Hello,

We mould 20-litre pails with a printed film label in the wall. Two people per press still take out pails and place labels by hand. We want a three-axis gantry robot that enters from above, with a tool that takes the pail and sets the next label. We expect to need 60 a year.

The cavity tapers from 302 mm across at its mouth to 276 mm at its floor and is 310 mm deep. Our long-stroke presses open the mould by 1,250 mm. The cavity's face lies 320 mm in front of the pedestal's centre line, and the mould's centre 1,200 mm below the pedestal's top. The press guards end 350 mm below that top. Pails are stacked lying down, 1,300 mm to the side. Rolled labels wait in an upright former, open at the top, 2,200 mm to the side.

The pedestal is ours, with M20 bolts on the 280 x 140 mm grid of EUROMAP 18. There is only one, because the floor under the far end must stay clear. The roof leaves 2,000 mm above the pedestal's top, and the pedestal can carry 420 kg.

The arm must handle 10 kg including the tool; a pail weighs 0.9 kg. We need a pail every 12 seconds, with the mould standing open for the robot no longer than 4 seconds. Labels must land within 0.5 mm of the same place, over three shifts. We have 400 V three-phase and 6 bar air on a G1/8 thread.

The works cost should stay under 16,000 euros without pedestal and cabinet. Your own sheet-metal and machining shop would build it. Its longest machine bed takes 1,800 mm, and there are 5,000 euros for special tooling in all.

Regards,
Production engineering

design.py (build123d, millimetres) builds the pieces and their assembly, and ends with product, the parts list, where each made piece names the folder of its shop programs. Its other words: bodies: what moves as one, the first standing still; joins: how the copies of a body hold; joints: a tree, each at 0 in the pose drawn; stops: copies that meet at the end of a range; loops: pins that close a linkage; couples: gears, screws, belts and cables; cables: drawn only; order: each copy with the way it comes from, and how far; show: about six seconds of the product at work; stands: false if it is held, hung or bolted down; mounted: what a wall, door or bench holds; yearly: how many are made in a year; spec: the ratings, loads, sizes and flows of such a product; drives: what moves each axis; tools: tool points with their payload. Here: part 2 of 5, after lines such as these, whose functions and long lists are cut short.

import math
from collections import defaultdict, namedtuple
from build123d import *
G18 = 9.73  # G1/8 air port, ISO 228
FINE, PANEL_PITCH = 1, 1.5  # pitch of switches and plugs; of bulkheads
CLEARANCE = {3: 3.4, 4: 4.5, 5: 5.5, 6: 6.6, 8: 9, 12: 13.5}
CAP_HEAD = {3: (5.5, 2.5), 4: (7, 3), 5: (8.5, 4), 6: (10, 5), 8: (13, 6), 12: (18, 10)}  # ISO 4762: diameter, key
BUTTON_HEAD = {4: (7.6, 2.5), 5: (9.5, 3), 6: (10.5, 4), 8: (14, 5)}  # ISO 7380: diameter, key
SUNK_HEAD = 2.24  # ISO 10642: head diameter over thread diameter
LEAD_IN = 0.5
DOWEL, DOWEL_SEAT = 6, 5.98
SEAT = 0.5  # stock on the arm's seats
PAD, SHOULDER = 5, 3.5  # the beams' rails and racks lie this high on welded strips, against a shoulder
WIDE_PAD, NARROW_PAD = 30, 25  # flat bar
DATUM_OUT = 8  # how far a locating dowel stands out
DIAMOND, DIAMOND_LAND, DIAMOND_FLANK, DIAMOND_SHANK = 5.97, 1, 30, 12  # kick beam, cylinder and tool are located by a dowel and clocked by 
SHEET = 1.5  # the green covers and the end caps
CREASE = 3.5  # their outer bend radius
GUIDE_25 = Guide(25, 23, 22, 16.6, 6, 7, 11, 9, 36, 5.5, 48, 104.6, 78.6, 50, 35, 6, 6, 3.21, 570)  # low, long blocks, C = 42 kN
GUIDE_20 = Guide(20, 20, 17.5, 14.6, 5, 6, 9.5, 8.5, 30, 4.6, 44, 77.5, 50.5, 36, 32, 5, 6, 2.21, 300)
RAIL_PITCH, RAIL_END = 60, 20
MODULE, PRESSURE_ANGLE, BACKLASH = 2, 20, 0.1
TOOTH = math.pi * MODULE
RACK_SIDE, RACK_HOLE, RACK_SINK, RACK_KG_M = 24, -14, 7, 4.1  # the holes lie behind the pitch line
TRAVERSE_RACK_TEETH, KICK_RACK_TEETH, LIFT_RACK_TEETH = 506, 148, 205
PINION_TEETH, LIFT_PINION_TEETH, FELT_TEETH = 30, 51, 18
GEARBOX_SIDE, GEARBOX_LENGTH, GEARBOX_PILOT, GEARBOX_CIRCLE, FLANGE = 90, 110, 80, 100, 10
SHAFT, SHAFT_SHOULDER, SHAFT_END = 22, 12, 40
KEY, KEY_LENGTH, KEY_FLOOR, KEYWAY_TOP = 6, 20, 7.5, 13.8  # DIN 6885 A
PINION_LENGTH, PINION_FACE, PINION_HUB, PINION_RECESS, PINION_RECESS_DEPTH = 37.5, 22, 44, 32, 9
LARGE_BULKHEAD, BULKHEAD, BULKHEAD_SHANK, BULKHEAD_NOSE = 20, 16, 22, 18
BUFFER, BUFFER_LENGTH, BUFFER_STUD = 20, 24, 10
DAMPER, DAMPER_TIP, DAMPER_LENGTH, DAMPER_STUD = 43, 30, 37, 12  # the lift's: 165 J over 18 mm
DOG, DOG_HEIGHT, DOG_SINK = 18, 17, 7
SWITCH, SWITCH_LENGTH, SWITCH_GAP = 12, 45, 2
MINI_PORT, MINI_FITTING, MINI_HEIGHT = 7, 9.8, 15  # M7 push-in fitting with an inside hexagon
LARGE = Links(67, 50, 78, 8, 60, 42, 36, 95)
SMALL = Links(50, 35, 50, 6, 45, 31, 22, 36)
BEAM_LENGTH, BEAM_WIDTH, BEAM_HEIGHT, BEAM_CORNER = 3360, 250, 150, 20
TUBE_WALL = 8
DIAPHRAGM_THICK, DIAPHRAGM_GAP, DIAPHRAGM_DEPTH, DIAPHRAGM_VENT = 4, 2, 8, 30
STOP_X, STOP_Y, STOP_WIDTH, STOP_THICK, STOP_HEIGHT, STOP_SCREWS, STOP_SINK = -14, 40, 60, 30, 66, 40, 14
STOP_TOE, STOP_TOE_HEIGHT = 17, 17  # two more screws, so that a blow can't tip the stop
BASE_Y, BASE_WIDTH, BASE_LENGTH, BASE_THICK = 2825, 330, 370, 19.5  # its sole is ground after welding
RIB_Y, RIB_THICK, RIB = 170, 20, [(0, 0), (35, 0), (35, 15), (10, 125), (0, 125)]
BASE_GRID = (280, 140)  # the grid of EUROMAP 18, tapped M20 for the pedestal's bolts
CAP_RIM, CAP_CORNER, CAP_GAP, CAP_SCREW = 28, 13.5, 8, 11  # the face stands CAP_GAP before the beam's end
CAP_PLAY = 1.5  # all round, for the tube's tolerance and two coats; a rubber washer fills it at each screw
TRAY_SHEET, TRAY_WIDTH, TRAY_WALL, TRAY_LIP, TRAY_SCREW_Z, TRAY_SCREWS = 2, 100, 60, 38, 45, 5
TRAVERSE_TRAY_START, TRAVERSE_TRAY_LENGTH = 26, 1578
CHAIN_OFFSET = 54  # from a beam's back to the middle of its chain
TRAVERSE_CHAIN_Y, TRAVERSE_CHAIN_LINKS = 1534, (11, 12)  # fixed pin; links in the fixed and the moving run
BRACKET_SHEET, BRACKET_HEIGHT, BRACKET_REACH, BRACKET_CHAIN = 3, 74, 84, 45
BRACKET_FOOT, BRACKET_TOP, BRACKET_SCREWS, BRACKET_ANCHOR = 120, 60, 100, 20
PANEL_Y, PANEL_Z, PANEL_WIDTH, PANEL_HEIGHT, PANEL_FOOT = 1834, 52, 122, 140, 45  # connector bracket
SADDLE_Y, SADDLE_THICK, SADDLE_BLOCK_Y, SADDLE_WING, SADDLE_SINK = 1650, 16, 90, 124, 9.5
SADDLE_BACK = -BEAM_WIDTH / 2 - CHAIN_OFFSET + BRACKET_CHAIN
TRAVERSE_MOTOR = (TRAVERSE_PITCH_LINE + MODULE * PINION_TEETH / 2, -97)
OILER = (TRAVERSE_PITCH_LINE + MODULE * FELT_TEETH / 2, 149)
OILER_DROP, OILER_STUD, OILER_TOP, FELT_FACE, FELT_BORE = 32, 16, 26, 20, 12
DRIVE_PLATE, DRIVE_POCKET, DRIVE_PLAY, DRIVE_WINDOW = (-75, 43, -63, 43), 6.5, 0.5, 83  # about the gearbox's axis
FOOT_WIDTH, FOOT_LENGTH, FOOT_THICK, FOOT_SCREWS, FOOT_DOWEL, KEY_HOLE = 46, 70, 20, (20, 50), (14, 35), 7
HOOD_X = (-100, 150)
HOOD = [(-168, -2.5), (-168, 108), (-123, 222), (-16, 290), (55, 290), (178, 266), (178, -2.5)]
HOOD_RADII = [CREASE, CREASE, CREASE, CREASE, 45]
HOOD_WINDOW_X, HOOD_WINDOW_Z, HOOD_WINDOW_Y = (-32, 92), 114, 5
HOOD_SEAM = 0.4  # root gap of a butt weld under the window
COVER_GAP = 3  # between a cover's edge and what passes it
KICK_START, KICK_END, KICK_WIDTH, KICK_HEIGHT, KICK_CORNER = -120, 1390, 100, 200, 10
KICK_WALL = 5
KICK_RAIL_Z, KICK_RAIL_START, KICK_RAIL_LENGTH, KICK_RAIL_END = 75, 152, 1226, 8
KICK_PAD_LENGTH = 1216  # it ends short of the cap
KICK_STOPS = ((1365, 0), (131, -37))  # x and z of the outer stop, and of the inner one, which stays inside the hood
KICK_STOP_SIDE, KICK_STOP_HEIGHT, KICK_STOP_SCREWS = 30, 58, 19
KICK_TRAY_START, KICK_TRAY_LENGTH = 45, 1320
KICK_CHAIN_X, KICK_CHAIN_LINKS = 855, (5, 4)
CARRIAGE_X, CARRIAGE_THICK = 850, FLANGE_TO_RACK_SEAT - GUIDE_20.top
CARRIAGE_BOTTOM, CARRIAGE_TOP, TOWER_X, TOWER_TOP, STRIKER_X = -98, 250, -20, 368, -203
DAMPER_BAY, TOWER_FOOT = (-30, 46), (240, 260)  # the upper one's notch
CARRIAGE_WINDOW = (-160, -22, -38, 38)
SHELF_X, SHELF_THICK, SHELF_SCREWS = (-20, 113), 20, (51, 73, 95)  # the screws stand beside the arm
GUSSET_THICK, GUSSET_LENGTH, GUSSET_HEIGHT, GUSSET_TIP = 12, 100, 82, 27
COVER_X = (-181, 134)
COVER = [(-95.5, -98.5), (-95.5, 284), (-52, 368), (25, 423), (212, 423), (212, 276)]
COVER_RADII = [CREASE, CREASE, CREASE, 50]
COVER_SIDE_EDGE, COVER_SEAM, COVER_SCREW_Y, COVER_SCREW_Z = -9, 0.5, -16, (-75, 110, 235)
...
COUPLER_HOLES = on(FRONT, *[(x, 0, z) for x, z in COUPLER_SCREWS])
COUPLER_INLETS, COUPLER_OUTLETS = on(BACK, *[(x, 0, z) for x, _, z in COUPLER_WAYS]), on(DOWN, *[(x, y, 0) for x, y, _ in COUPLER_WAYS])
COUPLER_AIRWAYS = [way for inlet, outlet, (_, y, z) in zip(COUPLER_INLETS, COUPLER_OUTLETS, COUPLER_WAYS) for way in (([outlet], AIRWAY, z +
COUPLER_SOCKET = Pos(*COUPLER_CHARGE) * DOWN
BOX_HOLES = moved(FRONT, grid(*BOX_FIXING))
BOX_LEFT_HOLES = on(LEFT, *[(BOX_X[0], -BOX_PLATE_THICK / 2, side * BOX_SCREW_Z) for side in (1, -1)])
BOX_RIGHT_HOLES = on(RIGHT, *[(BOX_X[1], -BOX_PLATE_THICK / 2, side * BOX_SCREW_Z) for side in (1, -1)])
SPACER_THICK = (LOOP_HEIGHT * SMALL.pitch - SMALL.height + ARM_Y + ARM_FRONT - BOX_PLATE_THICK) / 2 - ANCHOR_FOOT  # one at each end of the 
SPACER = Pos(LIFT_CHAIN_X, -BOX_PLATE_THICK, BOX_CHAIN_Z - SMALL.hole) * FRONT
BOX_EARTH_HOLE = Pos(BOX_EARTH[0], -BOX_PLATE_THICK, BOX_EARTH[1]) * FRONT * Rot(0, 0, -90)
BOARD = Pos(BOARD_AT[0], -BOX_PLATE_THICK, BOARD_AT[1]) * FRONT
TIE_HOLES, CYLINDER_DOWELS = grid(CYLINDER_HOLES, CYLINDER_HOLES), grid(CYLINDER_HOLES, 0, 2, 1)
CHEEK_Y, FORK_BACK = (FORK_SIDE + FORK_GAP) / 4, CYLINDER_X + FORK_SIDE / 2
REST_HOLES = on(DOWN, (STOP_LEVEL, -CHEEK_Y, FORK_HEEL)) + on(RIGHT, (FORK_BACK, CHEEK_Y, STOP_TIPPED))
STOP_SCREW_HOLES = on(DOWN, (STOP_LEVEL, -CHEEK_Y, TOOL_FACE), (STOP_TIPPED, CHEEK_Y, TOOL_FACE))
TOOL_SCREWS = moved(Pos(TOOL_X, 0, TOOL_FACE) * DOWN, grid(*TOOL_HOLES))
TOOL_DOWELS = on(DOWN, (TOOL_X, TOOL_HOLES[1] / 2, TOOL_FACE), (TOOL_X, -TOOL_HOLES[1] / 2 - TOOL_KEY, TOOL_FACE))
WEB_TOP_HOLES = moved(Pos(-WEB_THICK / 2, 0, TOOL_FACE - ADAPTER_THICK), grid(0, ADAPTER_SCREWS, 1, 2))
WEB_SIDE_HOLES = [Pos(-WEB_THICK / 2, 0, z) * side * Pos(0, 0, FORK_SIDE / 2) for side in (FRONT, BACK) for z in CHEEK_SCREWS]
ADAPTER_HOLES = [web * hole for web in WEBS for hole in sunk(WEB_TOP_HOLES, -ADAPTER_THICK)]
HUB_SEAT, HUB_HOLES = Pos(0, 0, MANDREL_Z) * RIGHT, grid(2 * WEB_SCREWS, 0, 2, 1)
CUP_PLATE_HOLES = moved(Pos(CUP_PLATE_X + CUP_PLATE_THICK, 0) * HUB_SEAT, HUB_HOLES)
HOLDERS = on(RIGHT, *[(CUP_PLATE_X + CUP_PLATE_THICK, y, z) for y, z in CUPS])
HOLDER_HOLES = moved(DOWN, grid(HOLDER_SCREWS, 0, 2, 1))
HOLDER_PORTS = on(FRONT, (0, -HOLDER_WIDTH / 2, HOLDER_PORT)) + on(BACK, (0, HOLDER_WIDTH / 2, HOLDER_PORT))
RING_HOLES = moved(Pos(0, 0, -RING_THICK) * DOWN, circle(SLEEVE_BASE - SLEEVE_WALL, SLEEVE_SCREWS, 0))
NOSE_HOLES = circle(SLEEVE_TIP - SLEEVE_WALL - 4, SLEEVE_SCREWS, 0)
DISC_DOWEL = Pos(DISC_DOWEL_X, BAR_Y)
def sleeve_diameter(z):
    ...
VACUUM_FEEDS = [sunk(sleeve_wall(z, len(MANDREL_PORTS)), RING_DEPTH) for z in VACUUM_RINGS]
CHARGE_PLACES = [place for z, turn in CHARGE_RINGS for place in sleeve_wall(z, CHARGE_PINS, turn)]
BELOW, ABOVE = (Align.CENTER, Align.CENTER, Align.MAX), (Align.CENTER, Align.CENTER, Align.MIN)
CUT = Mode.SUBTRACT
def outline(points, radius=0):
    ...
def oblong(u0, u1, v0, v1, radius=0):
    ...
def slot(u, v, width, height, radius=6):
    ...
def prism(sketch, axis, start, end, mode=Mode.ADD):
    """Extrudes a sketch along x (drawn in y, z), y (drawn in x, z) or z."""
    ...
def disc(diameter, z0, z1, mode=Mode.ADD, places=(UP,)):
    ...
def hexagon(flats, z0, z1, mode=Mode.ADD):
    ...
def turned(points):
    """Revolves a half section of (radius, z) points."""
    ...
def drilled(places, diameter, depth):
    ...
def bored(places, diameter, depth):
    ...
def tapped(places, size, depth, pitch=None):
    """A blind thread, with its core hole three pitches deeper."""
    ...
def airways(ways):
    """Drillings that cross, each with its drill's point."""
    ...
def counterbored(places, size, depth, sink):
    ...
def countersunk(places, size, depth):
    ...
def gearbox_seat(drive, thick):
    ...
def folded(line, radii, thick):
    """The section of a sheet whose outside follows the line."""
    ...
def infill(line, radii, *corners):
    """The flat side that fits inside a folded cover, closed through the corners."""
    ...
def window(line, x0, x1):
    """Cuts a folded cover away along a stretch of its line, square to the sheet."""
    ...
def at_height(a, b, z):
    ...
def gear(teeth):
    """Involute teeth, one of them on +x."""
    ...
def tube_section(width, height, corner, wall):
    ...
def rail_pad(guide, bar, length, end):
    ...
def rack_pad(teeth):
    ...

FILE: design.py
def make_base_plate():
    with BuildPart() as plate:
        with BuildSketch():
            RectangleRounded(BASE_WIDTH, BASE_LENGTH, 10)
        extrude(amount=-BASE_THICK)
        drilled(grid(*BASE_GRID, 2, 3), 20, BASE_THICK)
    return plate.part


def make_base_rib():
    """It leads the overhang's load from the beam's side wall straight into the base plate, past the tube's corner."""
    with BuildPart() as rib:
        prism(outline(RIB), "y", -RIB_THICK / 2, RIB_THICK / 2)
    return rib.part


def make_diaphragm():
    """It keeps the beam's section square under the kick beam's twist. It stands on the tube's floor, and the weld fills its play."""
    inside = 2 * TUBE_WALL + DIAPHRAGM_GAP
    with BuildPart() as plate:
        with BuildSketch():
            RectangleRounded(BEAM_WIDTH - inside, BEAM_HEIGHT - inside, BEAM_CORNER - TUBE_WALL)
            Circle(DIAPHRAGM_VENT / 2, mode=CUT)
        extrude(amount=-DIAPHRAGM_THICK)
    return plate.part


def cap_line(width, height):
    """The outside of an end cap's rim, from its seam round to its seam."""
    x, y = width / 2 + CAP_PLAY + SHEET, height / 2 + CAP_PLAY + SHEET
    return [(0, y), (x, y), (x, -y), (-x, -y), (-x, y), (0, y)]


def cap_face(width, height):
    """It lies flush in the rim."""
    x, y = cap_line(width, height)[1]
    with BuildPart() as face:
        with BuildSketch():
            RectangleRounded(2 * (x - SHEET), 2 * (y - SHEET), CAP_CORNER - SHEET)
        extrude(amount=-SHEET)
    return face.part


def cap_rim(width, height, holes, notches=()):
    x, y = cap_line(width, height)[1]
    with BuildPart() as rim:
        with BuildSketch():
            RectangleRounded(2 * x, 2 * y, CAP_CORNER)
            RectangleRounded(2 * (x - SHEET), 2 * (y - SHEET), CAP_CORNER - SHEET, mode=CUT)
        extrude(amount=-CAP_RIM)
        drilled(sunk(holes, -CAP_PLAY - SHEET), CLEARANCE[5], SHEET)
        for middle, wide, end in notches:
            prism(oblong(middle - wide / 2, middle + wide / 2, -2 * CAP_RIM, end, 2), "y", -y, 0, CUT)
    return rim.part


def make_traverse_cap_face():
    return cap_face(BEAM_WIDTH, BEAM_HEIGHT)


def make_traverse_cap_rim():
    return cap_rim(BEAM_WIDTH, BEAM_HEIGHT, BEAM_CAP_HOLES)


def make_traverse_stop():
    with BuildPart() as stop:
        Box(STOP_WIDTH, STOP_THICK, STOP_HEIGHT, align=ABOVE)
        chamfer(stop.edges().filter_by(Axis.Y).group_by(Axis.Z)[-1], 1.5)
        prism(oblong(-STOP_WIDTH / 2, STOP_WIDTH / 2, 0, STOP_THICK / 2 + STOP_TOE), "z", 0, STOP_TOE_HEIGHT)
        drilled(sunk(STOP_TOE_HOLES, -STOP_TOE_HEIGHT), CLEARANCE[8], STOP_TOE_HEIGHT)
        counterbored(moved(Pos(0, 0, STOP_HEIGHT), grid(STOP_SCREWS, 0, 2, 1)), 8, STOP_HEIGHT, STOP_SINK)
        tapped([STOP_BUFFER], 6, BUFFER_STUD + 2)
    return stop.part


def make_switch_dog():
    with BuildPart() as dog:
        disc(DOG, 0, DOG_HEIGHT)
        chamfer(dog.edges().group_by(Axis.Z)[-1], 1)
        counterbored([Pos(0, 0, DOG_HEIGHT)], 6, DOG_HEIGHT, DOG_SINK)
    return dog.part


TRAY = [(0, TRAY_WALL), (0, -TRAY_SHEET), (TRAY_WIDTH, -TRAY_SHEET), (TRAY_WIDTH, TRAY_LIP)]
TRAY_RADII = [2 * TRAY_SHEET] * 2


def tray(length, anchor):
    with BuildPart() as channel:
        prism(folded(TRAY, TRAY_RADII, TRAY_SHEET), "x", 0, length)
        fillet(channel.edges().filter_by(Axis.Y).filter_by_position(Axis.Z, TRAY_LIP, TRAY_WALL), 10)
        drilled(sunk(tray_holes(length), -TRAY_SHEET), CLEARANCE[5], TRAY_SHEET)
        drilled(moved(Pos(0, CHAIN_OFFSET), anchor_holes(LARGE, anchor - LARGE.hole)), CLEARANCE[5], TRAY_SHEET)
    return channel.part


def make_traverse_tray():
    return tray(TRAVERSE_TRAY_LENGTH, TRAVERSE_CHAIN_Y + 2 * LARGE.hole - TRAVERSE_TRAY_START)


PANEL = [(0, PANEL_FOOT), (0, 0), (-PANEL_WIDTH, 0)]
BRACKET = [(0, -12), (0, BRACKET_HEIGHT), (BRACKET_REACH, BRACKET_HEIGHT)]
BRACKET_RADII = [2 * BRACKET_SHEET]


def make_connector_bracket():
    with BuildPart() as bracket:
        prism(folded(PANEL, BRACKET_RADII, BRACKET_SHEET), "z", -PANEL_HEIGHT / 2, PANEL_HEIGHT / 2)
        fillet(bracket.edges().filter_by(Axis.Y).group_by(Axis.X)[0], 8)
        drilled(sunk(PANEL_HOLES, -BRACKET_SHEET), CLEARANCE[6], BRACKET_SHEET)
        drilled(PANEL_SOCKETS[:3], LARGE_BULKHEAD + 0.4, BRACKET_SHEET)
        drilled(PANEL_SOCKETS[3:], BULKHEAD + 0.4, BRACKET_SHEET)
    return bracket.part


def make_chain_bracket():
    with BuildPart() as bracket:
        prism(folded(BRACKET, BRACKET_RADII, BRACKET_SHEET), "x", -BRACKET_TOP / 2, BRACKET_TOP / 2)
        half = [(BRACKET_FOOT / 2, BRACKET[0][1]), (BRACKET_FOOT / 2, 10), (BRACKET_TOP / 2, 50)]
        prism(outline(half + [(-x, z) for x, z in half[::-1]]), "y", 0, BRACKET_SHEET)
        drilled(sunk(BRACKET_HOLES, -BRACKET_SHEET), CLEARANCE[6], BRACKET_SHEET)
        drilled(moved(Pos(0, BRACKET_CHAIN, BRACKET_HEIGHT), grid(2 * BRACKET_ANCHOR, LARGE.spacing)), CLEARANCE[5], BRACKET_SHEET)
    return bracket.part


def drive_plate_outline(play=0):
    return oblong(*[edge + math.copysign(play, edge) for edge in DRIVE_PLATE], 6.5 + play)


def make_drive_plate():
    """It lifts out of the saddle with gearbox and pinion, and shifts in its screws' play to set the backlash."""
    with BuildPart() as plate:
        prism(drive_plate_outline(), "z", -GEARBOX_GRIP, 0)
        bored([UP], GEARBOX_PILOT, GEARBOX_GRIP)
        drilled(circle(GEARBOX_CIRCLE) + DRIVE_HOLES, CLEARANCE[6], GEARBOX_GRIP)
    return plate.part


def make_saddle():
    x0, x1, y0, y1 = HOOD_X[0] + SHEET + 1, HOOD_X[1] - SHEET, HOOD[0][0] + SHEET + 0.5, HOOD[-1][0] - SHEET
    corners = [(x0, y0), (x1, y0), (x1, y1), (x0, y1), (x0, SADDLE_WING), (SADDLE_BACK, SADDLE_WING), (SADDLE_BACK, -SADDLE_WING), (x0, -SADDLE_WING)]
    with BuildPart() as saddle:
        prism(outline(corners, 7), "z", 0, SADDLE_THICK)
        counterbored(SADDLE_HOLES, 6, SADDLE_THICK, SADDLE_SINK)
        prism(Pos(*TRAVERSE_MOTOR) * drive_plate_outline(DRIVE_PLAY), "z", SADDLE_THICK - DRIVE_POCKET, SADDLE_THICK, CUT)
        prism(slot(*TRAVERSE_MOTOR, DRIVE_WINDOW, DRIVE_WINDOW, 6.5), "z", 0, SADDLE_THICK, CUT)
        drilled(moved(TRAVERSE_DRIVE, DRIVE_HOLES), 6, 2 * SADDLE_THICK)
        drilled([foot * hole for foot in FEET for hole in FOOT_HOLES], 12, SADDLE_THICK)
        bored(FOOT_DOWELS, DOWEL_SEAT, SADDLE_THICK)
        with BuildSketch():  # a worn felt pinion rolls out along this slot
            SlotCenterPoint((OILER[0], y1), OILER, OILER_STUD + 0.2)
        extrude(amount=SADDLE_THICK, mode=CUT)
        drilled([SADDLE_SWITCH_HOLE], SWITCH, SADDLE_THICK)
        tapped(moved(TRAVERSE_BRACKET, BRACKET_HOLES), 6, 15)
        tapped(sunk(HOOD_SIDE_HOLES + HOOD_BACK_HOLES, SHEET), 5, 12)
    return saddle.part


def pinion(teeth):
    with BuildPart() as wheel:
        prism(gear(teeth), "z", 0, PINION_FACE)
        disc(PINION_HUB, PINION_FACE, PINION_LENGTH)
        chamfer(wheel.edges().group_by(Axis.Z)[-1], 1)
        bored([Pos(0, 0, PINION_LENGTH)], SHAFT, PINION_LENGTH)
        bored([DOWN], PINION_RECESS, PINION_RECESS_DEPTH)
        prism(oblong(0, KEYWAY_TOP, -KEY / 2, KEY / 2), "z", 0, PINION_LENGTH, CUT)
    return wheel.part


def make_pinion():
    return pinion(PINION_TEETH)


def make_hood_skin():
    with BuildPart() as skin:
        prism(folded(HOOD, HOOD_RADII, SHEET), "x", *HOOD_X)
        window([at_height(*HOOD[1:3], HOOD_WINDOW_Z), *HOOD[2:4], (HOOD_WINDOW_Y, HOOD[3][1])], *HOOD_WINDOW_X)
        window(HOOD[:3], HOOD_WINDOW_X[1] - HOOD_SEAM, HOOD_WINDOW_X[1])
        notch = slot(STOP_X, 0, BUFFER + 2 * COVER_GAP, SADDLE_THICK + BUFFER + 2 * COVER_GAP)  # the buffers strike the saddle, not the hood
        prism(notch, "y", HOOD[0][0], HOOD[-1][0], CUT)
        drilled(HOOD_BACK_HOLES, CLEARANCE[5], SHEET)
    return skin.part


def hood_side():
    """Notched from below for the kick beam and the cables behind it."""
    y, foot = KICK_WIDTH / 2 + COVER_GAP, HOOD[0][1]
    top, tray_y, tray_z = KICK_Z + KICK_HEIGHT / 2 + COVER_GAP, y + TRAY_WIDTH, KICK_Z + TRAY_LIP
    prism(infill(HOOD, HOOD_RADII, (tray_y, foot), (tray_y, tray_z), (y, tray_z), (y, top), (-y, top), (-y, foot)), "x", 0, SHEET)


def make_hood_front():
    y, z = CARRIAGE_Y - CARRIAGE_THICK / 2, KICK_Z + KICK_STOPS[1][1]
    reach = BUFFER / 2 + COVER_GAP
    with BuildPart() as side:
        hood_side()
        prism(oblong(y - reach, 0, z - reach, z + reach, BUFFER / 2), "x", 0, SHEET, CUT)  # the carriage's buffer reaches the inner stop here
        drilled(moved(Pos(SHEET - HOOD_X[1], 0), HOOD_SIDE_HOLES), CLEARANCE[5], SHEET)
    return side.part


def make_hood_back():
    reach = SADDLE_BLOCK_Y + GUIDE_25.length / 2 + COVER_GAP
    with BuildPart() as side:
        hood_side()
        prism(oblong(-reach, 0, -10, SADDLE_THICK + FOOT_THICK + COVER_GAP, 3), "x", 0, SHEET, CUT)  # over the saddle's wing and blocks
    return side.part


# ---------------------------------------------------------------- made pieces: kick
def make_kick_beam():
    with BuildPart() as beam:
        prism(tube_section(KICK_WIDTH, KICK_HEIGHT, KICK_CORNER, KICK_WALL), "x", KICK_START, KICK_END)
        drilled(sunk(KICK_RAIL_HOLES, PAD) + moved(KICK_CAP, KICK_CAP_HOLES) + moved(KICK_TRAY, tray_holes(KICK_TRAY_LENGTH)), 5, KICK_WALL)
        drilled(sunk(moved(KICK_RACK, rack_holes(KICK_RACK_TEETH)), PAD) + KICK_STOP_HOLES + KICK_DOG, 6, KICK_WALL)
    return beam.part


def make_kick_rail_pad():
    return rail_pad(GUIDE_20, NARROW_PAD, KICK_PAD_LENGTH, KICK_RAIL_END)


def make_kick_rack_pad():
    return rack_pad(KICK_RACK_TEETH)


def make_kick_foot():
    with BuildPart() as foot:
        prism(oblong(-FOOT_WIDTH / 2, FOOT_WIDTH / 2, 0, FOOT_LENGTH), "z", 0, FOOT_THICK)
        fillet(foot.edges().filter_by(Axis.Z).group_by(Axis.Y)[-1], 2)
        drilled(FOOT_KEY_HOLES, KEY_HOLE, FOOT_THICK)  # a key reaches the guide blocks' screws
        drilled(sunk(FOOT_HOLES, -FOOT_THICK), CLEARANCE[12], FOOT_THICK)
        bored(on(DOWN, FOOT_DOWEL), DOWEL, FOOT_THICK)  # reamed after welding
    return foot.part


def make_kick_cap_face():
    return cap_face(KICK_HEIGHT, KICK_WIDTH)

def make_kick_cap_rim():
    end = KICK_END + CAP_GAP - 1
    rails = [(side * KICK_RAIL_Z, GUIDE_20.width + 4, KICK_RAIL_START + KICK_RAIL_LENGTH - end) for side in (1, -1)]
    return cap_rim(KICK_HEIGHT, KICK_WIDTH, KICK_CAP_HOLES, [*rails, (0, KICK_STOP_SIDE + 8, KICK_STOPS[0][0] + KICK_STOP_SIDE / 2 - end)])


def make_kick_stop():
    with BuildPart() as stop:
        Box(KICK_STOP_SIDE, KICK_STOP_SIDE, KICK_STOP_HEIGHT, align=ABOVE)
        drilled(moved(Pos(0, 0, KICK_STOP_HEIGHT), grid(0, KICK_STOP_SCREWS, 1, 2)), CLEARANCE[6], KICK_STOP_HEIGHT)
        tapped([KICK_STOP_BUFFER], 6, BUFFER_STUD + 2)
    return stop.part


def make_kick_tray():
    return tray(KICK_TRAY_LENGTH, KICK_CHAIN_X - KICK_TRAY_START)


def make_carriage_plate():
    x0, x1 = COVER_X[0] + SHEET, COVER_X[1] - SHEET
    z0, z1 = (KICK_STOPS[1][1] + side * KICK_STOP_SIDE / 2 for side in (-1, 1))
    bay = [(DAMPER_BAY[1], CARRIAGE_TOP), (DAMPER_BAY[1], DAMPER_SEAT), (DAMPER_BAY[0], DAMPER_SEAT), (DAMPER_BAY[0], TOWER_FOOT[0]), (TOWER_X, TOWER_FOOT[1])]
    corners = [(x0, CARRIAGE_BOTTOM), (x1, CARRIAGE_BOTTOM), (x1, CARRIAGE_TOP), *bay,
               (TOWER_X, TOWER_TOP), (x0, TOWER_TOP), (x0, z1), (STRIKER_X, z1), (STRIKER_X, z0), (x0, z0)]
    shelf = Pos(0, -CARRIAGE_THICK, SHELF_TOP - SHELF_THICK)
    with BuildPart() as plate:
        prism(outline(corners, 9), "y", -CARRIAGE_THICK, 0)
        prism(oblong(*CARRIAGE_WINDOW, 15), "y", -CARRIAGE_THICK, 0, CUT)
        counterbored(KICK_BLOCK_HOLES + LIFT_BLOCK_HOLES, 5, CARRIAGE_THICK, BLOCK_SINK)
        gearbox_seat(LIFT_DRIVE, CARRIAGE_THICK)
        bored([hole * Pos(0, 0, -CARRIAGE_THICK) * DOWN for hole in LIFT_DATUM], DOWEL_SEAT, CARRIAGE_THICK)  # reamed in one set-up with the gearbox's seat
        tapped([STRIKER_BUFFER], 6, BUFFER_STUD + 2)
        tapped(LIFT_DAMPERS, 8, DAMPER_STUD + 2)
        counterbored(moved(shelf, SHELF_HOLES), 8, CARRIAGE_THICK, 9)
        counterbored(moved(shelf * Pos(SHELF_X[1], 0), GUSSET_FRONT_HOLES), 6, CARRIAGE_THICK, 9)
        drilled(CARRIAGE_SWITCH_HOLES, SWITCH, CARRIAGE_THICK)
        tapped(moved(TOWER_SPACER, SPACER_HOLES), 5, 13)
        tapped(sunk(LEFT_COVER_HOLES + RIGHT_COVER_HOLES, SHEET), 4, 10)
    return plate.part


def make_motor_shelf():
    with BuildPart() as shelf:
        prism(oblong(*SHELF_X, 0, SHELF_DEPTH, 1), "z", 0, SHELF_THICK)
        gearbox_seat(KICK_DRIVE, SHELF_THICK)
        drilled([SHELF_SWITCH_HOLE], SWITCH, SHELF_THICK)
        tapped(SHELF_HOLES, 8, 20)
        tapped(moved(KICK_BRACKET, BRACKET_HOLES), 6, 15)
        tapped(moved(Pos(SHELF_X[1] - GUSSET_THICK, 0), GUSSET_SIDE_HOLES), 6, 13)
    return shelf.part


def make_gusset():
    with BuildPart() as gusset:
        prism(outline([(0, 0), (GUSSET_LENGTH, 0), (GUSSET_LENGTH, GUSSET_TIP), (0, GUSSET_HEIGHT)], 2), "x", 0, GUSSET_THICK)
        counterbored(GUSSET_SIDE_HOLES, 6, GUSSET_THICK, 7)
        tapped(GUSSET_FRONT_HOLES, 6, 14)
    return gusset.part


def make_lift_pinion():
    return pinion(LIFT_PINION_TEETH)


def cover_skin(edge):
    """Half of the carriage's cover, from the seam behind the arm out to the edge."""
    side, end = math.copysign(1, edge), (SLOT_END, COVER[3][1])
    with BuildPart() as skin:
        prism(folded(COVER, COVER_RADII, SHEET), "x", *sorted((side * COVER_SEAM, edge)))
        window([*COVER[:4], end], -ARM_SLOT, ARM_SLOT)
        window([at_height(*COVER[1:3], WIDE_SLOT_Z), *COVER[2:4], end], -WIDE_SLOT, WIDE_SLOT)
        if edge < LIFT_CHAIN_X:
            window([at_height(*COVER[2:4], CHAIN_SLOT_Z), COVER[3], end], -CHAIN_SLOT, 0)  # for the arm's chain
    return skin.part


def cover_side(notch_y, notch_z, notch_height):
    with BuildPart() as side:
        prism(infill(COVER, COVER_RADII, (COVER_SIDE_EDGE + 25, COVER[-1][1]), (COVER_SIDE_EDGE, COVER[-1][1] - 25), (COVER_SIDE_EDGE, COVER[0][1])), "x", 0, SHEET)
        prism(oblong(notch_y, 0, notch_z - notch_height / 2, notch_z + notch_height / 2, 3), "x", 0, SHEET, CUT)
        drilled(moved(Pos(SHEET - COVER_X[1], 0), RIGHT_COVER_HOLES), CLEARANCE[4], SHEET)
    return side.part


def make_left_cover_skin():
    return cover_skin(COVER_X[0])


def make_right_cover_skin():
    return cover_skin(COVER_X[1])


def make_left_cover_side():
    return cover_side(-CARRIAGE_THICK - COVER_GAP, KICK_STOPS[1][1], 52)  # notched for the striker


def make_right_cover_side():
    return cover_side(-40, KICK_STOPS[0][1], 50)  # notched for the outer buffer


# ---------------------------------------------------------------- made pieces: arm
def arm_section():
    x = ARM_WIDTH / 2
    with BuildSketch() as section:
        add(oblong(-x, x, ARM_FRONT, -ARM_FRONT, ARM_CORNER))
        add(oblong(ARM_RIB_X[0] - SEAT, ARM_RIB_X[1] + SEAT, 0, ARM_BACK + ARM_RIB))
        add(oblong(ARM_WALL - x, x - ARM_WALL, ARM_FRONT + ARM_WALL, -ARM_FRONT - ARM_BACK_WALL, ARM_INNER_CORNER), mode=CUT)
    return section.sketch


def lift_stop_notch():
    return oblong(STRIKER_SPAN[0] - STRIKER_PLAY, STRIKER_SPAN[1] + STRIKER_PLAY + SEAT, ARM_LENGTH - LIFT_STOP_NOTCH, ARM_LENGTH + 8, 6)


def make_arm():
    with BuildPart() as arm:
        prism(arm_section(), "z", 0, ARM_LENGTH)
        for span in ((-ARM_WIDTH, ARM_RIB_X[0]), (ARM_RIB_X[1], ARM_WIDTH)):  # the seats of rack and rail
            prism(oblong(*span, ARM_BACK, ARM_DEPTH), "z", 0, ARM_LENGTH, CUT)
        for opening in ARM_SLOTS:
            prism(slot(*opening), "y", ARM_FRONT, 0, CUT)
        drilled(moved(LIFT_RAIL, rail_holes(LIFT_RAIL_LENGTH)), 5, ARM_BACK_WALL)
        drilled(moved(LIFT_RACK, rack_holes(LIFT_RACK_TEETH)), 6, ARM_BACK_WALL)
        drilled(ARM_FOOT_HOLES, CLEARANCE[6], ARM_BACK_WALL)
        prism(lift_stop_notch(), "y", 0, ARM_DEPTH, CUT)
        drilled(moved(Pos(0, 0, ARM_LENGTH), LIFT_STOP_HOLES), CLEARANCE[8], ARM_BACK_WALL + ARM_RIB)
        drilled(on(FRONT, *[(0, ARM_FRONT, z) for z in ARM_VENTS]), ARM_VENT, ARM_WALL)
        drilled(moved(Pos(0, ARM_FRONT, BOX_Z), BOX_HOLES), 5, ARM_WALL)
        drilled(moved(Pos(VALVE_X, ARM_FRONT, VALVE_Z), MANIFOLD_HOLES) + moved(Pos(COUPLER_X, ARM_FRONT, COUPLER_Z), COUPLER_HOLES), 4, ARM_WALL)
    return arm.part


def make_arm_cap():
    with BuildPart() as cap:
        with BuildSketch():
            RectangleRounded(ARM_WIDTH, ARM_DEPTH, ARM_CORNER)
        extrude(amount=ARM_CAP_THICK)
        countersunk(sunk(ARM_CAP_HOLES, -ARM_CAP_THICK), 5, ARM_CAP_THICK)
    return cap.part


def make_lift_stop():
    """Its leg is bolted inside the arm, and its nose catches the arm on the upper damper: it yields at 21 kN, and the damper gives 15 kN at most."""
    front, back, tip = ARM_FRONT + ARM_WALL + 2 * SPIGOT_PLAY, -ARM_FRONT - ARM_BACK_WALL, LUG_Y + DAMPER_TIP / 2
    with BuildPart() as stop:
        with BuildSketch(Plane.YZ.offset(STRIKER_SPAN[0])) as side:
            Polygon((front, 0), (front, -LIFT_STOP_LEG), (back, -LIFT_STOP_LEG), (back, -LIFT_STOP_NOSE), (tip, -LIFT_STOP_NOSE), (tip, -LIFT_STOP_NOSE / 2), (-ARM_FRONT, 0), align=None)
            fillet(side.vertices().sort_by_distance((back, -LIFT_STOP_NOSE))[0], STRIKER_ROOT)
            fillet(side.vertices().group_by(Axis.X)[-1], 2)
            chamfer(side.vertices().group_by(Axis.Y)[0], SPIGOT_CHAMFER)
        extrude(amount=STRIKER_SPAN[1] - STRIKER_SPAN[0])
        tapped(sunk(LIFT_STOP_HOLES, ARM_BACK_WALL - SEAT + ARM_RIB), 8, 15)
        tapped(ARM_CAP_HOLES, 5, 13)
    return stop.part


def make_arm_foot():
    """Its spigot plugs into the arm and is drawn against the back wall; the post behind it meets the lower damper."""
    middle, half, inside = WRIST_X + CYLINDER_X, FORK_SIDE / 2, ARM_WIDTH / 2 - ARM_WALL - SPIGOT_PLAY
    post = LUG_Y - DAMPER_TIP / 2, LUG_Y + DAMPER_TIP / 2
    with BuildPart() as foot:
        prism(slot(middle, 0, FORK_SIDE, FORK_SIDE), "z", -ARM_FOOT_THICK, 0)
        prism(oblong(*STRIKER_SPAN, 0, post[1], 8), "z", -ARM_FOOT_THICK, 0)
        fillet([edge for edge in foot.edges().filter_by(Axis.Z) if round(edge.center().Y, 2) == half and round(edge.center().X, 2) in STRIKER_SPAN], STRIKER_ROOT)
        prism(oblong(-ARM_WIDTH, ARM_WIDTH, half, 2 * LUG_Y), "z", -ARM_FOOT_THICK, -FOOT_LUG_THICK, CUT)
        lid = [(inside / 2, -half), (middle + half, -half), (ARM_WIDTH / 2, ARM_FRONT)]
        prism(outline(lid + [(x, -y) for x, y in lid[::-1]], 2), "z", -ARM_FOOT_LID, 0)
        prism(oblong(*STRIKER_SPAN, *post, 8), "z", 0, FOOT_SPIGOT)
        prism(oblong(-inside, inside, SPIGOT_FRONT, -ARM_FRONT - ARM_BACK_WALL, 3), "z", 0, FOOT_SPIGOT)
        chamfer(foot.edges().group_by(Axis.Z)[-1], SPIGOT_CHAMFER)
        tapped(sunk(ARM_FOOT_HOLES, ARM_BACK_WALL - SEAT), 6, 13)
        counterbored(moved(Pos(middle, 0), TIE_HOLES), 6, ARM_FOOT_THICK, TIE_SINK)
        bored(moved(Pos(middle, 0, -ARM_FOOT_THICK) * DOWN, CYLINDER_DOWELS), DOWEL_SEAT, 14)
    return foot.part


def make_valve_manifold():
    """One gallery feeds the wrist's valve and both ejectors. Their outlets lead through it into the arm."""
    head = VALVE_HEIGHT - MANIFOLD_HEAD
    with BuildPart() as manifold:
        with BuildSketch(Plane.YZ) as side:
            Polygon((0, 0), (0, VALVE_HEIGHT), (-VALVE_DEPTH, VALVE_HEIGHT), (-VALVE_DEPTH, head), (-MANIFOLD_THICK, head), (-MANIFOLD_THICK, 0), align=None)
            fillet(side.vertices().sort_by_distance((-MANIFOLD_THICK, head))[0], 6.5)
        extrude(amount=VALVE_WIDTH / 2, both=True)
        tapped([MANIFOLD_INLET], G18, 8)
        tapped(MANIFOLD_OUTLETS, MINI_PORT, PORT_THREAD + 2, FINE)
        tapped([GALLERY_MOUTH, *MANIFOLD_EXHAUSTS], 5, PORT_THREAD + 0.5)
        airways(MANIFOLD_AIRWAYS)
        drilled([MANIFOLD_SOCKET], BULKHEAD, MANIFOLD_HEAD)
        tapped([station * hole for station in SLICES for hole in SLICE_HOLES], 3, 7)
        counterbored(sunk(MANIFOLD_HOLES, -MANIFOLD_THICK), 4, MANIFOLD_THICK, MANIFOLD_SINK)
    return manifold.part


def lead_pocket():
    return slot(COUPLER_CHARGE[0], *LEAD_POCKET, 4.5)


def make_tool_coupler():
    """The tool's lines unplug here. Two drilled airways and the charging lead come out of the arm and turn downward."""
    with BuildPart() as coupler:
        prism(oblong(-COUPLER_WIDTH / 2, COUPLER_WIDTH / 2, 0, COUPLER_HEIGHT, 2), "y", -COUPLER_DEPTH, 0)
        tapped(COUPLER_INLETS, MINI_PORT, PORT_THREAD + 2, FINE)
        tapped(COUPLER_OUTLETS, G18, 8)
        airways(COUPLER_AIRWAYS)
        tapped([COUPLER_SOCKET], BULKHEAD, BULKHEAD_SHANK + 2.5, PANEL_PITCH)
        prism(lead_pocket(), "y", -LEAD_POCKET_DEPTH, 0, CUT)
        counterbored(sunk(COUPLER_HOLES, -COUPLER_DEPTH), 4, COUPLER_DEPTH, COUPLER_SINK)
    return coupler.part


def make_junction_plate():
    inset = SHEET + BOX_PLAY
    with BuildPart() as plate:
        prism(oblong(BOX_X[0] + inset, BOX_X[1] - inset, -BOX_PLATE_HEIGHT / 2, BOX_PLATE_HEIGHT / 2, 4), "y", -BOX_PLATE_THICK, 0)
        prism(slot(*BOX_INLET), "y", -BOX_PLATE_THICK, 0, CUT)
        drilled(sunk(BOX_HOLES, -BOX_PLATE_THICK), CLEARANCE[5], BOX_PLATE_THICK)
        drilled([*moved(SPACER, SPACER_HOLES), BOX_EARTH_HOLE], 5, BOX_PLATE_THICK)
        drilled(moved(BOARD, grid(*BOARD_HOLES)), 3, BOX_PLATE_THICK)
        tapped(sunk(BOX_LEFT_HOLES + BOX_RIGHT_HOLES, inset), 4, 10)
    return plate.part


def make_chain_spacer():
    with BuildPart() as spacer:
        with BuildSketch():
            RectangleRounded(SPACER_WIDTH, SPACER_HEIGHT, 3)
        extrude(amount=SPACER_THICK)
        drilled(sunk(SPACER_HOLES, -SPACER_THICK), CLEARANCE[5], SPACER_THICK)
    return spacer.part


def make_io_board():
    with BuildPart() as board:
        Box(*BOARD_SIZE, BOARD_THICK, align=ABOVE)
        drilled(sunk(grid(*BOARD_HOLES), -BOARD_THICK), 3.2, BOARD_THICK)
    return board.part


BOX_RADII = [CREASE] * (len(BOX) - 2)


def make_junction_skin():
    half = SMALL.width / 2 + COVER_GAP
    with BuildPart() as skin:
        prism(folded(BOX, BOX_RADII, SHEET), "x", *BOX_X)
        window([*BOX[:3], at_height(*BOX[2:4], BOX_WINDOW_Z)], LIFT_CHAIN_X - half, LIFT_CHAIN_X + half)
    return skin.part


def make_junction_side():
    with BuildPart() as side:
        prism(infill(BOX, BOX_RADII), "x", 0, SHEET)
        drilled(moved(Pos(SHEET - BOX_X[1], 0), BOX_RIGHT_HOLES), CLEARANCE[4], SHEET)
    return side.part


# ---------------------------------------------------------------- made pieces: wrist and tool
def fork_gap():
    return oblong(-FORK_GAP / 2, FORK_GAP / 2, -2 * FORK_BOSS, FORK_TOP - FORK_WEB, 10.5)


def roller_slot():
    with BuildSketch() as way:
        SlotCenterPoint((CYLINDER_X, sum(ROLLER_WAY) / 2), (CYLINDER_X, ROLLER_WAY[1]), ROLLER + ROLLER_PLAY)
    return way.sketch


def make_wrist_fork():
    x0, half = CYLINDER_X - FORK_SIDE / 2, FORK_SIDE / 2
    with BuildPart() as fork:
        with BuildSketch(Plane.XZ) as cheek:
            Polygon((x0, FORK_HEEL), (FORK_BACK, FORK_HEEL), (FORK_BACK, FORK_TOP), (x0, FORK_TOP), align=None)
            Circle(FORK_BOSS)
            fillet([corner for corner in cheek.vertices() if abs(math.hypot(corner.X, corner.Y) - FORK_BOSS) < 0.01 and corner.X < FORK_BOSS - 1], 8.5)
        extrude(amount=half, both=True)
        prism(fork_gap(), "x", x0, FORK_BOSS, CUT)
        prism(roller_slot(), "y", -half, half, CUT)
        bored(on(FRONT, (0, -half, 0)) + on(BACK, (0, half, 0)), BEARING - BEARING_FIT, half)
        drilled([Pos(CYLINDER_X, 0, FORK_TOP)], FORK_HOLE, 2 * FORK_WEB)
        tapped(moved(Pos(CYLINDER_X, 0, FORK_TOP), TIE_HOLES), 6, 15)
        bored(moved(Pos(CYLINDER_X, 0, FORK_TOP), CYLINDER_DOWELS), DOWEL_SEAT, FORK_WEB)
        bored(REST_HOLES, DOWEL_SEAT, BUTTON_SHANK + 2)
    return fork.part


def make_wrist_swivel():
    hub = FORK_GAP / 2 - 2 * SIDE_PLAY
    with BuildPart() as swivel:
        prism(oblong(*SWIVEL_X, TOOL_FACE, SWIVEL_TOP), "y", -SWIVEL_WIDTH / 2, SWIVEL_WIDTH / 2)
        with BuildSketch(Plane.XZ) as boss:
            Polygon((-SWIVEL_HUB, 0), (-SWIVEL_HUB, SWIVEL_TOP), (SWIVEL_X[0], SWIVEL_TOP), (SWIVEL_X[0], TOOL_FACE), (SWIVEL_X[1], TOOL_FACE),
                    (SWIVEL_X[1], SWIVEL_TOP), (SWIVEL_HUB, SWIVEL_TOP), (SWIVEL_HUB, 0), align=None)
            fillet([corner for corner in boss.vertices() if abs(corner.X) == SWIVEL_HUB and corner.Y < 0], 6.5)
            Circle(SWIVEL_HUB)
        extrude(amount=hub, both=True)
        with BuildSketch(Plane.XZ) as crank:
            SlotCenterPoint((CRANK_X / 2, CRANK_Z / 2), (CRANK_X, CRANK_Z), EYE)
            add(boss.sketch_local)
            fillet(crank.vertices().sort_by_distance((CRANK_X / 4, CRANK_Z / 4))[:2], 6.5)
        extrude(amount=EYE_WIDTH / 2, both=True)
        bored(on(FRONT, (0, -hub, 0)), PIN, 2 * hub)
        bored(on(FRONT, (CRANK_X, -EYE_WIDTH / 2, CRANK_Z)), BUSH, EYE_WIDTH)
        drilled(on(RIGHT, (SWIVEL_HUB, 0, 0)), 6, SWIVEL_HUB)  # the set screw on the pin's flat
        drilled(TOOL_SCREWS + STOP_SCREW_HOLES, 8, SWIVEL_TOP - TOOL_FACE)
        bored(TOOL_DOWELS, DOWEL_SEAT, SWIVEL_TOP - TOOL_FACE)
    return swivel.part


PIN_GRIP = FORK_SIDE + 2 * BEARING_LIP
LINK_GRIP = EYE_WIDTH + 2 * (SIDE_PLAY + LINK_THICK)
CROSSHEAD_GRIP = LINK_GRIP + 2 * (ROLLER_LENGTH + 2 * SIDE_PLAY)


def headed_pin(pin, size, grip, groove):
    disc(PIN_HEAD, -PIN_HEAD_THICK, 0)
    disc(size, 0, grip + PIN_END)
    chamfer(pin.edges().group_by(Axis.Z)[-1], LEAD_IN)
    disc(PIN_HEAD, grip, grip + GROOVE_WIDTH, CUT)
    disc(groove, grip, grip + GROOVE_WIDTH)


def make_wrist_pin():
    with BuildPart() as pin:
        headed_pin(pin, PIN - PIN_FIT, PIN_GRIP, PIN_GROOVE)
        prism(oblong(PIN / 2 - PIN_FLAT, PIN, -PIN, PIN), "z", PIN_GRIP / 2 - 5, PIN_GRIP / 2 + 5, CUT)
    return pin.part


def make_crosshead_pin():
    """It goes in from the side, through rollers, links and eye bolt, once the cylinder stands on the fork."""
    with BuildPart() as pin:
        headed_pin(pin, LINK_PIN - LINK_PIN_FIT, CROSSHEAD_GRIP, LINK_GROOVE)
    return pin.part


def make_link_pin():
    with BuildPart() as pin:
        Cylinder((LINK_PIN - LINK_PIN_FIT) / 2, LINK_PIN_LENGTH)
        chamfer(pin.edges().filter_by(GeomType.CIRCLE), LEAD_IN)
        disc(LINK_PIN, LINK_GRIP / 2, LINK_GRIP / 2 + GROOVE_WIDTH, CUT, (UP, DOWN))
        disc(LINK_GROOVE, LINK_GRIP / 2, LINK_GRIP / 2 + GROOVE_WIDTH, places=(UP, DOWN))
    return pin.part


def make_wrist_link():
    with BuildPart() as link:
        with BuildSketch():
            SlotCenterToCenter(LINK_CENTRES, LINK_WIDTH)
        extrude(amount=LINK_THICK)
        drilled(sunk(grid(LINK_CENTRES, 0, 2, 1), -LINK_THICK), LINK_PIN, LINK_THICK)
    return link.part


def make_tool_adapter():
    half, under = FORK_SIDE / 2, TOOL_FACE - ADAPTER_THICK
    with BuildPart() as adapter:
        prism(oblong(*TOOL_BOX, -half, half, 1), "z", under, TOOL_FACE)
        with BuildSketch(Plane.XY.offset(under)):  # room for a socket on the stop screw's nut
            SlotCenterPoint((STOP_LEVEL, -half), (STOP_LEVEL, -CHEEK_Y), STOP_NUT_ROOM)
        extrude(amount=ADAPTER_THICK, mode=CUT)
        drilled(sunk(TOOL_SCREWS, -ADAPTER_THICK), CLEARANCE[8], ADAPTER_THICK)
        bored([dowel * DOWN for dowel in TOOL_DOWELS], DOWEL, ADAPTER_THICK)
        counterbored(ADAPTER_HOLES, 6, ADAPTER_THICK, ADAPTER_SINK)
    return adapter.part


def make_tool_web():
    with BuildPart() as web:
        prism(oblong(-FORK_SIDE / 2, FORK_SIDE / 2, TOOL_BOTTOM, TOOL_FACE - ADAPTER_THICK, 1), "x", -WEB_THICK, 0)
        prism(slot(*WEB_WINDOW, 7), "x", -WEB_THICK, 0, CUT)
        drilled(moved(HUB_SEAT, HUB_HOLES), 8, WEB_THICK)
        bored([HUB_SEAT], DOWEL, WEB_THICK)
        tapped(WEB_TOP_HOLES, 6, 13)
        tapped(WEB_SIDE_HOLES, 5, 13.5)
    return web.part

def make_tool_cheek():
    (x0, x1), sole = TOOL_BOX, TOOL_BOTTOM - CHEEK_FOOT_DROP
    arch = [(x0 + CHEEK_FOOT, sole), (x0 + CHEEK_FOOT + CHEEK_FOOT_DROP, TOOL_BOTTOM), (x1 - CHEEK_FOOT - CHEEK_FOOT_DROP, TOOL_BOTTOM), (x1 - CHEEK_FOOT, sole)]
    corners = [(x0, TOOL_BOTTOM), (x0 + WEB_THICK, sole), *arch, (x1 - WEB_THICK, sole), (x1, TOOL_BOTTOM), (x1, SWIVEL_TOP), (CHEEK_SHOULDER, SWIVEL_TOP), (x0, TOOL_FACE - ADAPTER_THICK)]
    with BuildPart() as cheek:
        prism(outline(corners, 4), "y", 0, CHEEK_THICK)
        drilled(on(FRONT, *[(x, 0, z) for x in (x0 + WEB_THICK / 2, x1 - WEB_THICK / 2) for z in CHEEK_SCREWS]), CLEARANCE[5], CHEEK_THICK)
        drilled(on(FRONT, (CHEEK_EYE_AT[0], 0, CHEEK_EYE_AT[1])), CHEEK_EYE, CHEEK_THICK)
    return cheek.part


def make_tool_hub():
    with BuildPart() as hub:
        disc(TOOL_HUB, 0, TOOL_HUB_LENGTH)
        chamfer(hub.edges().filter_by(GeomType.CIRCLE), HUB_CHAMFER)
        bored([Pos(0, 0, TOOL_HUB_LENGTH)], DOWEL_SEAT, TOOL_HUB_LENGTH)
        drilled(sunk(HUB_HOLES, -TOOL_HUB_LENGTH), CLEARANCE[8], TOOL_HUB_LENGTH)
    return hub.part


def make_cup_plate():
    with BuildPart() as plate:
        with BuildSketch(Plane.YZ.offset(CUP_PLATE_X)):
            with Locations((0, CUP_PLATE_Z)):
                Circle(CUP_PLATE / 2)
                with PolarLocations(TUBE_HOLE_CIRCLE / 2, 2, 270 - TUBE_HOLE_TURN, 2 * TUBE_HOLE_TURN, endpoint=True):
                    Circle(TUBE_HOLE / 2, mode=CUT)
            SlotCenterPoint((0, CUP_PLATE_Z - sum(CUP_SLOT) / 2), (0, CUP_PLATE_Z - CUP_SLOT[1]), CUP_SLOT_WIDTH, mode=CUT)
        extrude(amount=CUP_PLATE_THICK)
        countersunk(CUP_PLATE_HOLES, 8, CUP_PLATE_THICK)
        bored([Pos(CUP_PLATE_X, 0) * HUB_SEAT * DOWN], DOWEL, CUP_PLATE_THICK)
        countersunk([holder * hole for holder in HOLDERS for hole in sunk(HOLDER_HOLES, -CUP_PLATE_THICK)], 5, CUP_PLATE_THICK)
    return plate.part


def make_cup_holder():
    with BuildPart() as holder:
        Box(HOLDER_HEIGHT, HOLDER_WIDTH, HOLDER_LENGTH, align=ABOVE)
        chamfer(holder.edges().filter_by(Axis.Z), HOLDER_CHAMFER)
        tapped([Pos(0, 0, HOLDER_LENGTH), *HOLDER_PORTS], G18, 9)
        drilled(HOLDER_PORTS[:1], AIRWAY, HOLDER_WIDTH)
        drilled([Pos(0, 0, HOLDER_LENGTH)], AIRWAY - 1, HOLDER_LENGTH - HOLDER_PORT)
        tapped(HOLDER_HOLES, 5, 13)
    return holder.part


def make_mandrel_flange():
    with BuildPart() as flange:
        disc(RING, -RING_THICK, 0)
        with BuildSketch() as windows:
            Circle(RING_BORE / 2)
            with Locations((0, BAR_Y), (0, -BAR_Y)):
                Rectangle(RING, BAR_WIDTH, mode=CUT)
            Rectangle(HUB_BAR, 2 * BAR_Y, mode=CUT)
            fillet(windows.vertices(), 9)
        extrude(amount=-RING_THICK, mode=CUT)
        counterbored(RING_HOLES, 5, RING_THICK, 6)
        counterbored(HUB_HOLES, 8, RING_THICK, 9)
        bored([Pos(0, 0, -RING_THICK) * DOWN], DOWEL, RING_THICK / 2)
        bored([DISC_DOWEL], DOWEL_SEAT, RING_THICK)
    return flange.part


SLEEVE_MOUTH, SLEEVE_THROAT = SLEEVE_BASE - 2 * SLEEVE_WALL, SLEEVE_TIP - 2 * SLEEVE_WALL - 4
SLEEVE_NECK, SLEEVE_SEAT, NOSE_SEAL_Z = SLEEVE_MOUTH - 2 * SLEEVE_SHOULDER, DISC_THICK + PLASTIC_PLAY, -SEAL_LEAD - SEAL_GROOVE / 2
SLEEVE_STEPS = [(round(sleeve_diameter(z + SLEEVE_STEP) - 2 * SLEEVE_SKIN), z) for z in range(SLEEVE_RIM, SLEEVE_LENGTH - SLEEVE_RIM, SLEEVE_STEP)]
SLEEVE_INSIDE = [(SLEEVE_MOUTH + 2 * SEAL_LEAD, 0), (SLEEVE_MOUTH, SEAL_LEAD), (SLEEVE_MOUTH, SLEEVE_SEAT), (SLEEVE_NECK, SLEEVE_SEAT), (SLEEVE_NECK, SLEEVE_RIM),
                 *[(diameter, z + end) for diameter, z in SLEEVE_STEPS for end in (0, SLEEVE_STEP)],
                 (SLEEVE_THROAT, SLEEVE_LENGTH - SLEEVE_RIM), (SLEEVE_THROAT, SLEEVE_LENGTH - SEAL_LEAD), (SLEEVE_THROAT + 2 * SEAL_LEAD, SLEEVE_LENGTH)]  # diameter, z


def seal_groove(bore, z):
    revolve(Plane.XZ * slot(bore / 2, z, 2 * SEAL_ROOM, SEAL_GROOVE, 0), Axis.Z, mode=CUT)


def make_mandrel_disc():
    """It shuts the mandrel, between the flange and the sleeve's shoulder, and keeps damp off the high voltage. The hollow is no part of the vacuum circuit."""
    with BuildPart() as plate:
        disc(SLEEVE_MOUTH - PLASTIC_PLAY, 0, DISC_THICK)
        seal_groove(SLEEVE_MOUTH, DISC_THICK / 2)
        drilled([DISC_DOWEL * DOWN], CLEARANCE[DOWEL], DISC_DOWEL_OUT + 1)
        drilled([Pos(*port, DISC_THICK) for port in (*MANDREL_PORTS, MANDREL_CHARGE)], BULKHEAD + 0.2, DISC_THICK)
    return plate.part


def make_mandrel_sleeve():
    with BuildPart() as sleeve:
        turned([(diameter / 2, z) for diameter, z in [(SLEEVE_BASE, 0), (SLEEVE_TIP, SLEEVE_LENGTH), *SLEEVE_INSIDE[::-1]]])
        tapped(sunk(RING_HOLES, RING_THICK) + sunk(NOSE_HOLES, -SLEEVE_LENGTH), 5, 18)
        for z in VACUUM_RINGS:
            revolve(Plane.XZ * slot(sleeve_diameter(z) / 2, z, 2 * RING_DEPTH, RING_GROOVE, 0), Axis.Z, mode=CUT)
        drilled(sunk(sum(VACUUM_FEEDS, []), -2 * RING_DEPTH), NIPPLE, 2 * SLEEVE_WALL)
        drilled(sunk(CHARGE_PLACES, -1), CHARGE_PIN + GLUE_GAP, 2 * SLEEVE_WALL)  # nipples and pins are potted in resin
    return sleeve.part


def make_mandrel_nose():
    spigot, floor = (SLEEVE_THROAT - PLASTIC_PLAY) / 2, NOSE_LENGTH - NOSE_FLOOR
    with BuildPart() as nose:
        turned([(0, floor), (NOSE_BORE / 2, floor), (NOSE_BORE / 2, -NOSE_SPIGOT), (spigot - 1, -NOSE_SPIGOT), (spigot, 1 - NOSE_SPIGOT), (spigot, 0),
                (SLEEVE_TIP / 2 - NOSE_GROOVE, 0), (SLEEVE_TIP / 2, NOSE_GROOVE), (SLEEVE_TIP / 2, NOSE_LENGTH), (0, NOSE_LENGTH)])
        fillet(nose.edges().group_by(Axis.Z)[-1], NOSE_RADIUS)
        seal_groove(SLEEVE_THROAT, NOSE_SEAL_Z)
        counterbored(sunk(NOSE_HOLES, -NOSE_LENGTH), 5, NOSE_LENGTH, NOSE_SINK)
    return nose.part


# ---------------------------------------------------------------- bought: fasteners
def shank(size, length):
    return [(0, -length), (size / 2 - 0.5, -length), (size / 2, 0.5 - length)]


def make_cap_screw(size, length):
    head, key = CAP_HEAD[size]
    with BuildPart() as screw:
        turned([*shank(size, length), (size / 2, 0), (head / 2, 0), (head / 2, 0.9 * size), (head / 2 - 0.1 * size, size), (0, size)])
        hexagon(key, 0.45 * size, size, CUT)
    return screw.part


def make_button_screw(size, length):
    (head, key), height = BUTTON_HEAD[size], 0.55 * size
    with BuildPart() as screw:
        turned([*shank(size, length), (size / 2, 0), (head / 2, 0), (head / 2, 0.15 * height), (0.45 * head, 0.4 * height), (0.6 * key, height), (0, height)])
        hexagon(key, 0.35 * height, height, CUT)
    return screw.part


def make_countersunk_screw(size, length):
    head = SUNK_HEAD * size
    with BuildPart() as screw:
        turned([*shank(size, length), (size / 2, (size - head) / 2), (head / 2, 0), (0, 0)])
        hexagon(BUTTON_HEAD[size][1], -0.44 * size, 0, CUT)
    return screw.part


def make_set_screw(size, length):
    with BuildPart() as screw:
        turned([*shank(size, length), (size / 2, 0), (0, 0)])
        hexagon(size / 2, -size / 2, 0, CUT)
    return screw.part


def make_nut(size, flats, height):
    with BuildPart() as nut:
        hexagon(flats, 0, height)
        disc(size, 0, height, CUT)
    return nut.part


def make_lock_nut():
    with BuildPart() as nut:
        add(make_nut(5, 8, 4.7))
        turned([(2.5, 4.7), (3.75, 4.7), (3.2, 6.2), (2.5, 6.2)])
    return nut.part


def make_ring(bore, outside, z0, z1):
    with BuildPart() as ring:
        disc(outside, z0, z1)
        disc(bore, z0, z1, CUT)
    return ring.part


def make_dowel(size, length):
    with BuildPart() as dowel:
        disc(size, 0, length)
        chamfer(dowel.edges().filter_by(GeomType.CIRCLE), size / 10)
    return dowel.part


def make_diamond_pin():
    """Its head bears on two lands only, and leaves the hole free along x, toward the dowel."""
    length, slope = DIAMOND_SHANK + DATUM_OUT, math.tan(math.radians(DIAMOND_FLANK))
    apex = (math.sqrt(DIAMOND ** 2 - DIAMOND_LAND ** 2) + DIAMOND_LAND / slope) / 2
    with BuildPart() as pin:
        add(make_dowel(DIAMOND, length))
        prism(outline([(apex * slope, 0), (0, apex), (-apex * slope, 0), (0, -apex)]), "z", 0, length, Mode.INTERSECT)
        add(make_dowel(DOWEL, DIAMOND_SHANK))
    return pin.part


def make_circlip(groove, outside, gap):
    with BuildPart() as clip:
        disc(outside, 0, CLIP_THICK)
        disc(groove, 0, CLIP_THICK, CUT)
        prism(oblong(0, outside, -gap / 2, gap / 2), "z", 0, CLIP_THICK, CUT)
    return clip.part


def make_standoff():
    with BuildPart() as standoff:
        hexagon(5.5, 0, STANDOFF)
        disc(3, -6, 0)
        disc(3, 2, STANDOFF, CUT)
    return standoff.part


# ---------------------------------------------------------------- bought: guides and racks
def rail_section(guide, play=0):
    w, n, h = guide.width / 2 + play, guide.waist / 2 + play, guide.height
    half = [(w, -play), (w, 0.45 * h), (n, 0.58 * h), (n, 0.68 * h), (w, 0.8 * h), (w, 0.95 * h + play), (w - 0.05 * h, h + play)]
    return outline(half + [(-y, z) for y, z in half[::-1]])


def make_rail(guide, length, end=RAIL_END):
    holes = sunk(rail_holes(length, end), -guide.height)
    with BuildPart() as rail:
        prism(rail_section(guide), "x", 0, length)
        chamfer(rail.edges().group_by(Axis.X)[0] + rail.edges().group_by(Axis.X)[-1], LEAD_IN)
        drilled(holes, guide.hole, guide.height)
        drilled(holes, guide.head, guide.sink)
    return rail.part


def make_block(guide):
    with BuildPart() as block:
        with Locations((0, 0, guide.top)):
            Box(guide.steel, guide.block, guide.top - guide.gap, align=BELOW)
        chamfer(block.edges().filter_by(Axis.X).group_by(Axis.Z)[-1], 0.6)
        prism(rail_section(guide, 0.05), "x", -guide.length, guide.length, CUT)
        drilled(block_holes(guide), guide.thread, guide.deep)
    return block.part


def make_wipers(guide):
    """A block's two end caps, with the ball returns and the seals."""
    section = oblong(0.5 - guide.block / 2, guide.block / 2 - 0.5, guide.gap, guide.top - 1, 2)
    with BuildPart() as wipers:
        prism(section, "x", guide.steel / 2, guide.length / 2)
        prism(section, "x", -guide.length / 2, -guide.steel / 2)
        prism(rail_section(guide, 0.15), "x", -guide.length, guide.length, CUT)
    return wipers.part


def make_rack(teeth):
    slope, root = math.tan(math.radians(PRESSURE_ANGLE)), -1.25 * MODULE
    flanks = [((k + 0.5) * TOOTH + side * (TOOTH / 4 - y * slope), y) for k in range(teeth) for side, y in ((-1, root), (-1, MODULE), (1, MODULE), (1, root))]
    with BuildPart() as rack:
        prism(outline([(0, root), (0, MODULE - RACK_SIDE), (teeth * TOOTH, MODULE - RACK_SIDE), (teeth * TOOTH, root), *flanks[::-1]]), "z", 0, RACK_SIDE)
        counterbored(sunk(rack_holes(teeth), -RACK_SIDE), 6, RACK_SIDE, RACK_SINK)
    return rack.part


def make_buffer():
    with BuildPart() as buffer:
        with BuildSketch(Plane.XZ):
            with BuildLine():
                Polyline((2.5, BUFFER_LENGTH), (0, BUFFER_LENGTH), (0, -BUFFER_STUD), (3, -BUFFER_STUD), (3, 0), (BUFFER / 2, 0), (BUFFER / 2, 2))
                RadiusArc((BUFFER / 2, 2), (2.5, BUFFER_LENGTH), -60)
            make_face()
        revolve(axis=Axis.Z)
    return buffer.part


def make_damper():
    with BuildPart() as damper:
        with BuildSketch(Plane.XZ):
            with BuildLine():
                Polyline((DAMPER_TIP / 2, DAMPER_LENGTH), (8, DAMPER_LENGTH), (8, 10), (0, 10), (0, -DAMPER_STUD), (4, -DAMPER_STUD), (4, 0), (DAMPER_TIP / 2, 0))
                ThreePointArc((DAMPER_TIP / 2, 0), (DAMPER / 2, DAMPER_LENGTH / 2), (DAMPER_TIP / 2, DAMPER_LENGTH))
            make_face()
        revolve(axis=Axis.Z)
    return damper.part


def make_felt_pinion():
    with BuildPart() as felt:
        prism(gear(FELT_TEETH), "z", 0, FELT_FACE - 2 * SIDE_PLAY)
        disc(FELT_BORE + 0.1, 0, FELT_FACE, CUT)
    return felt.part
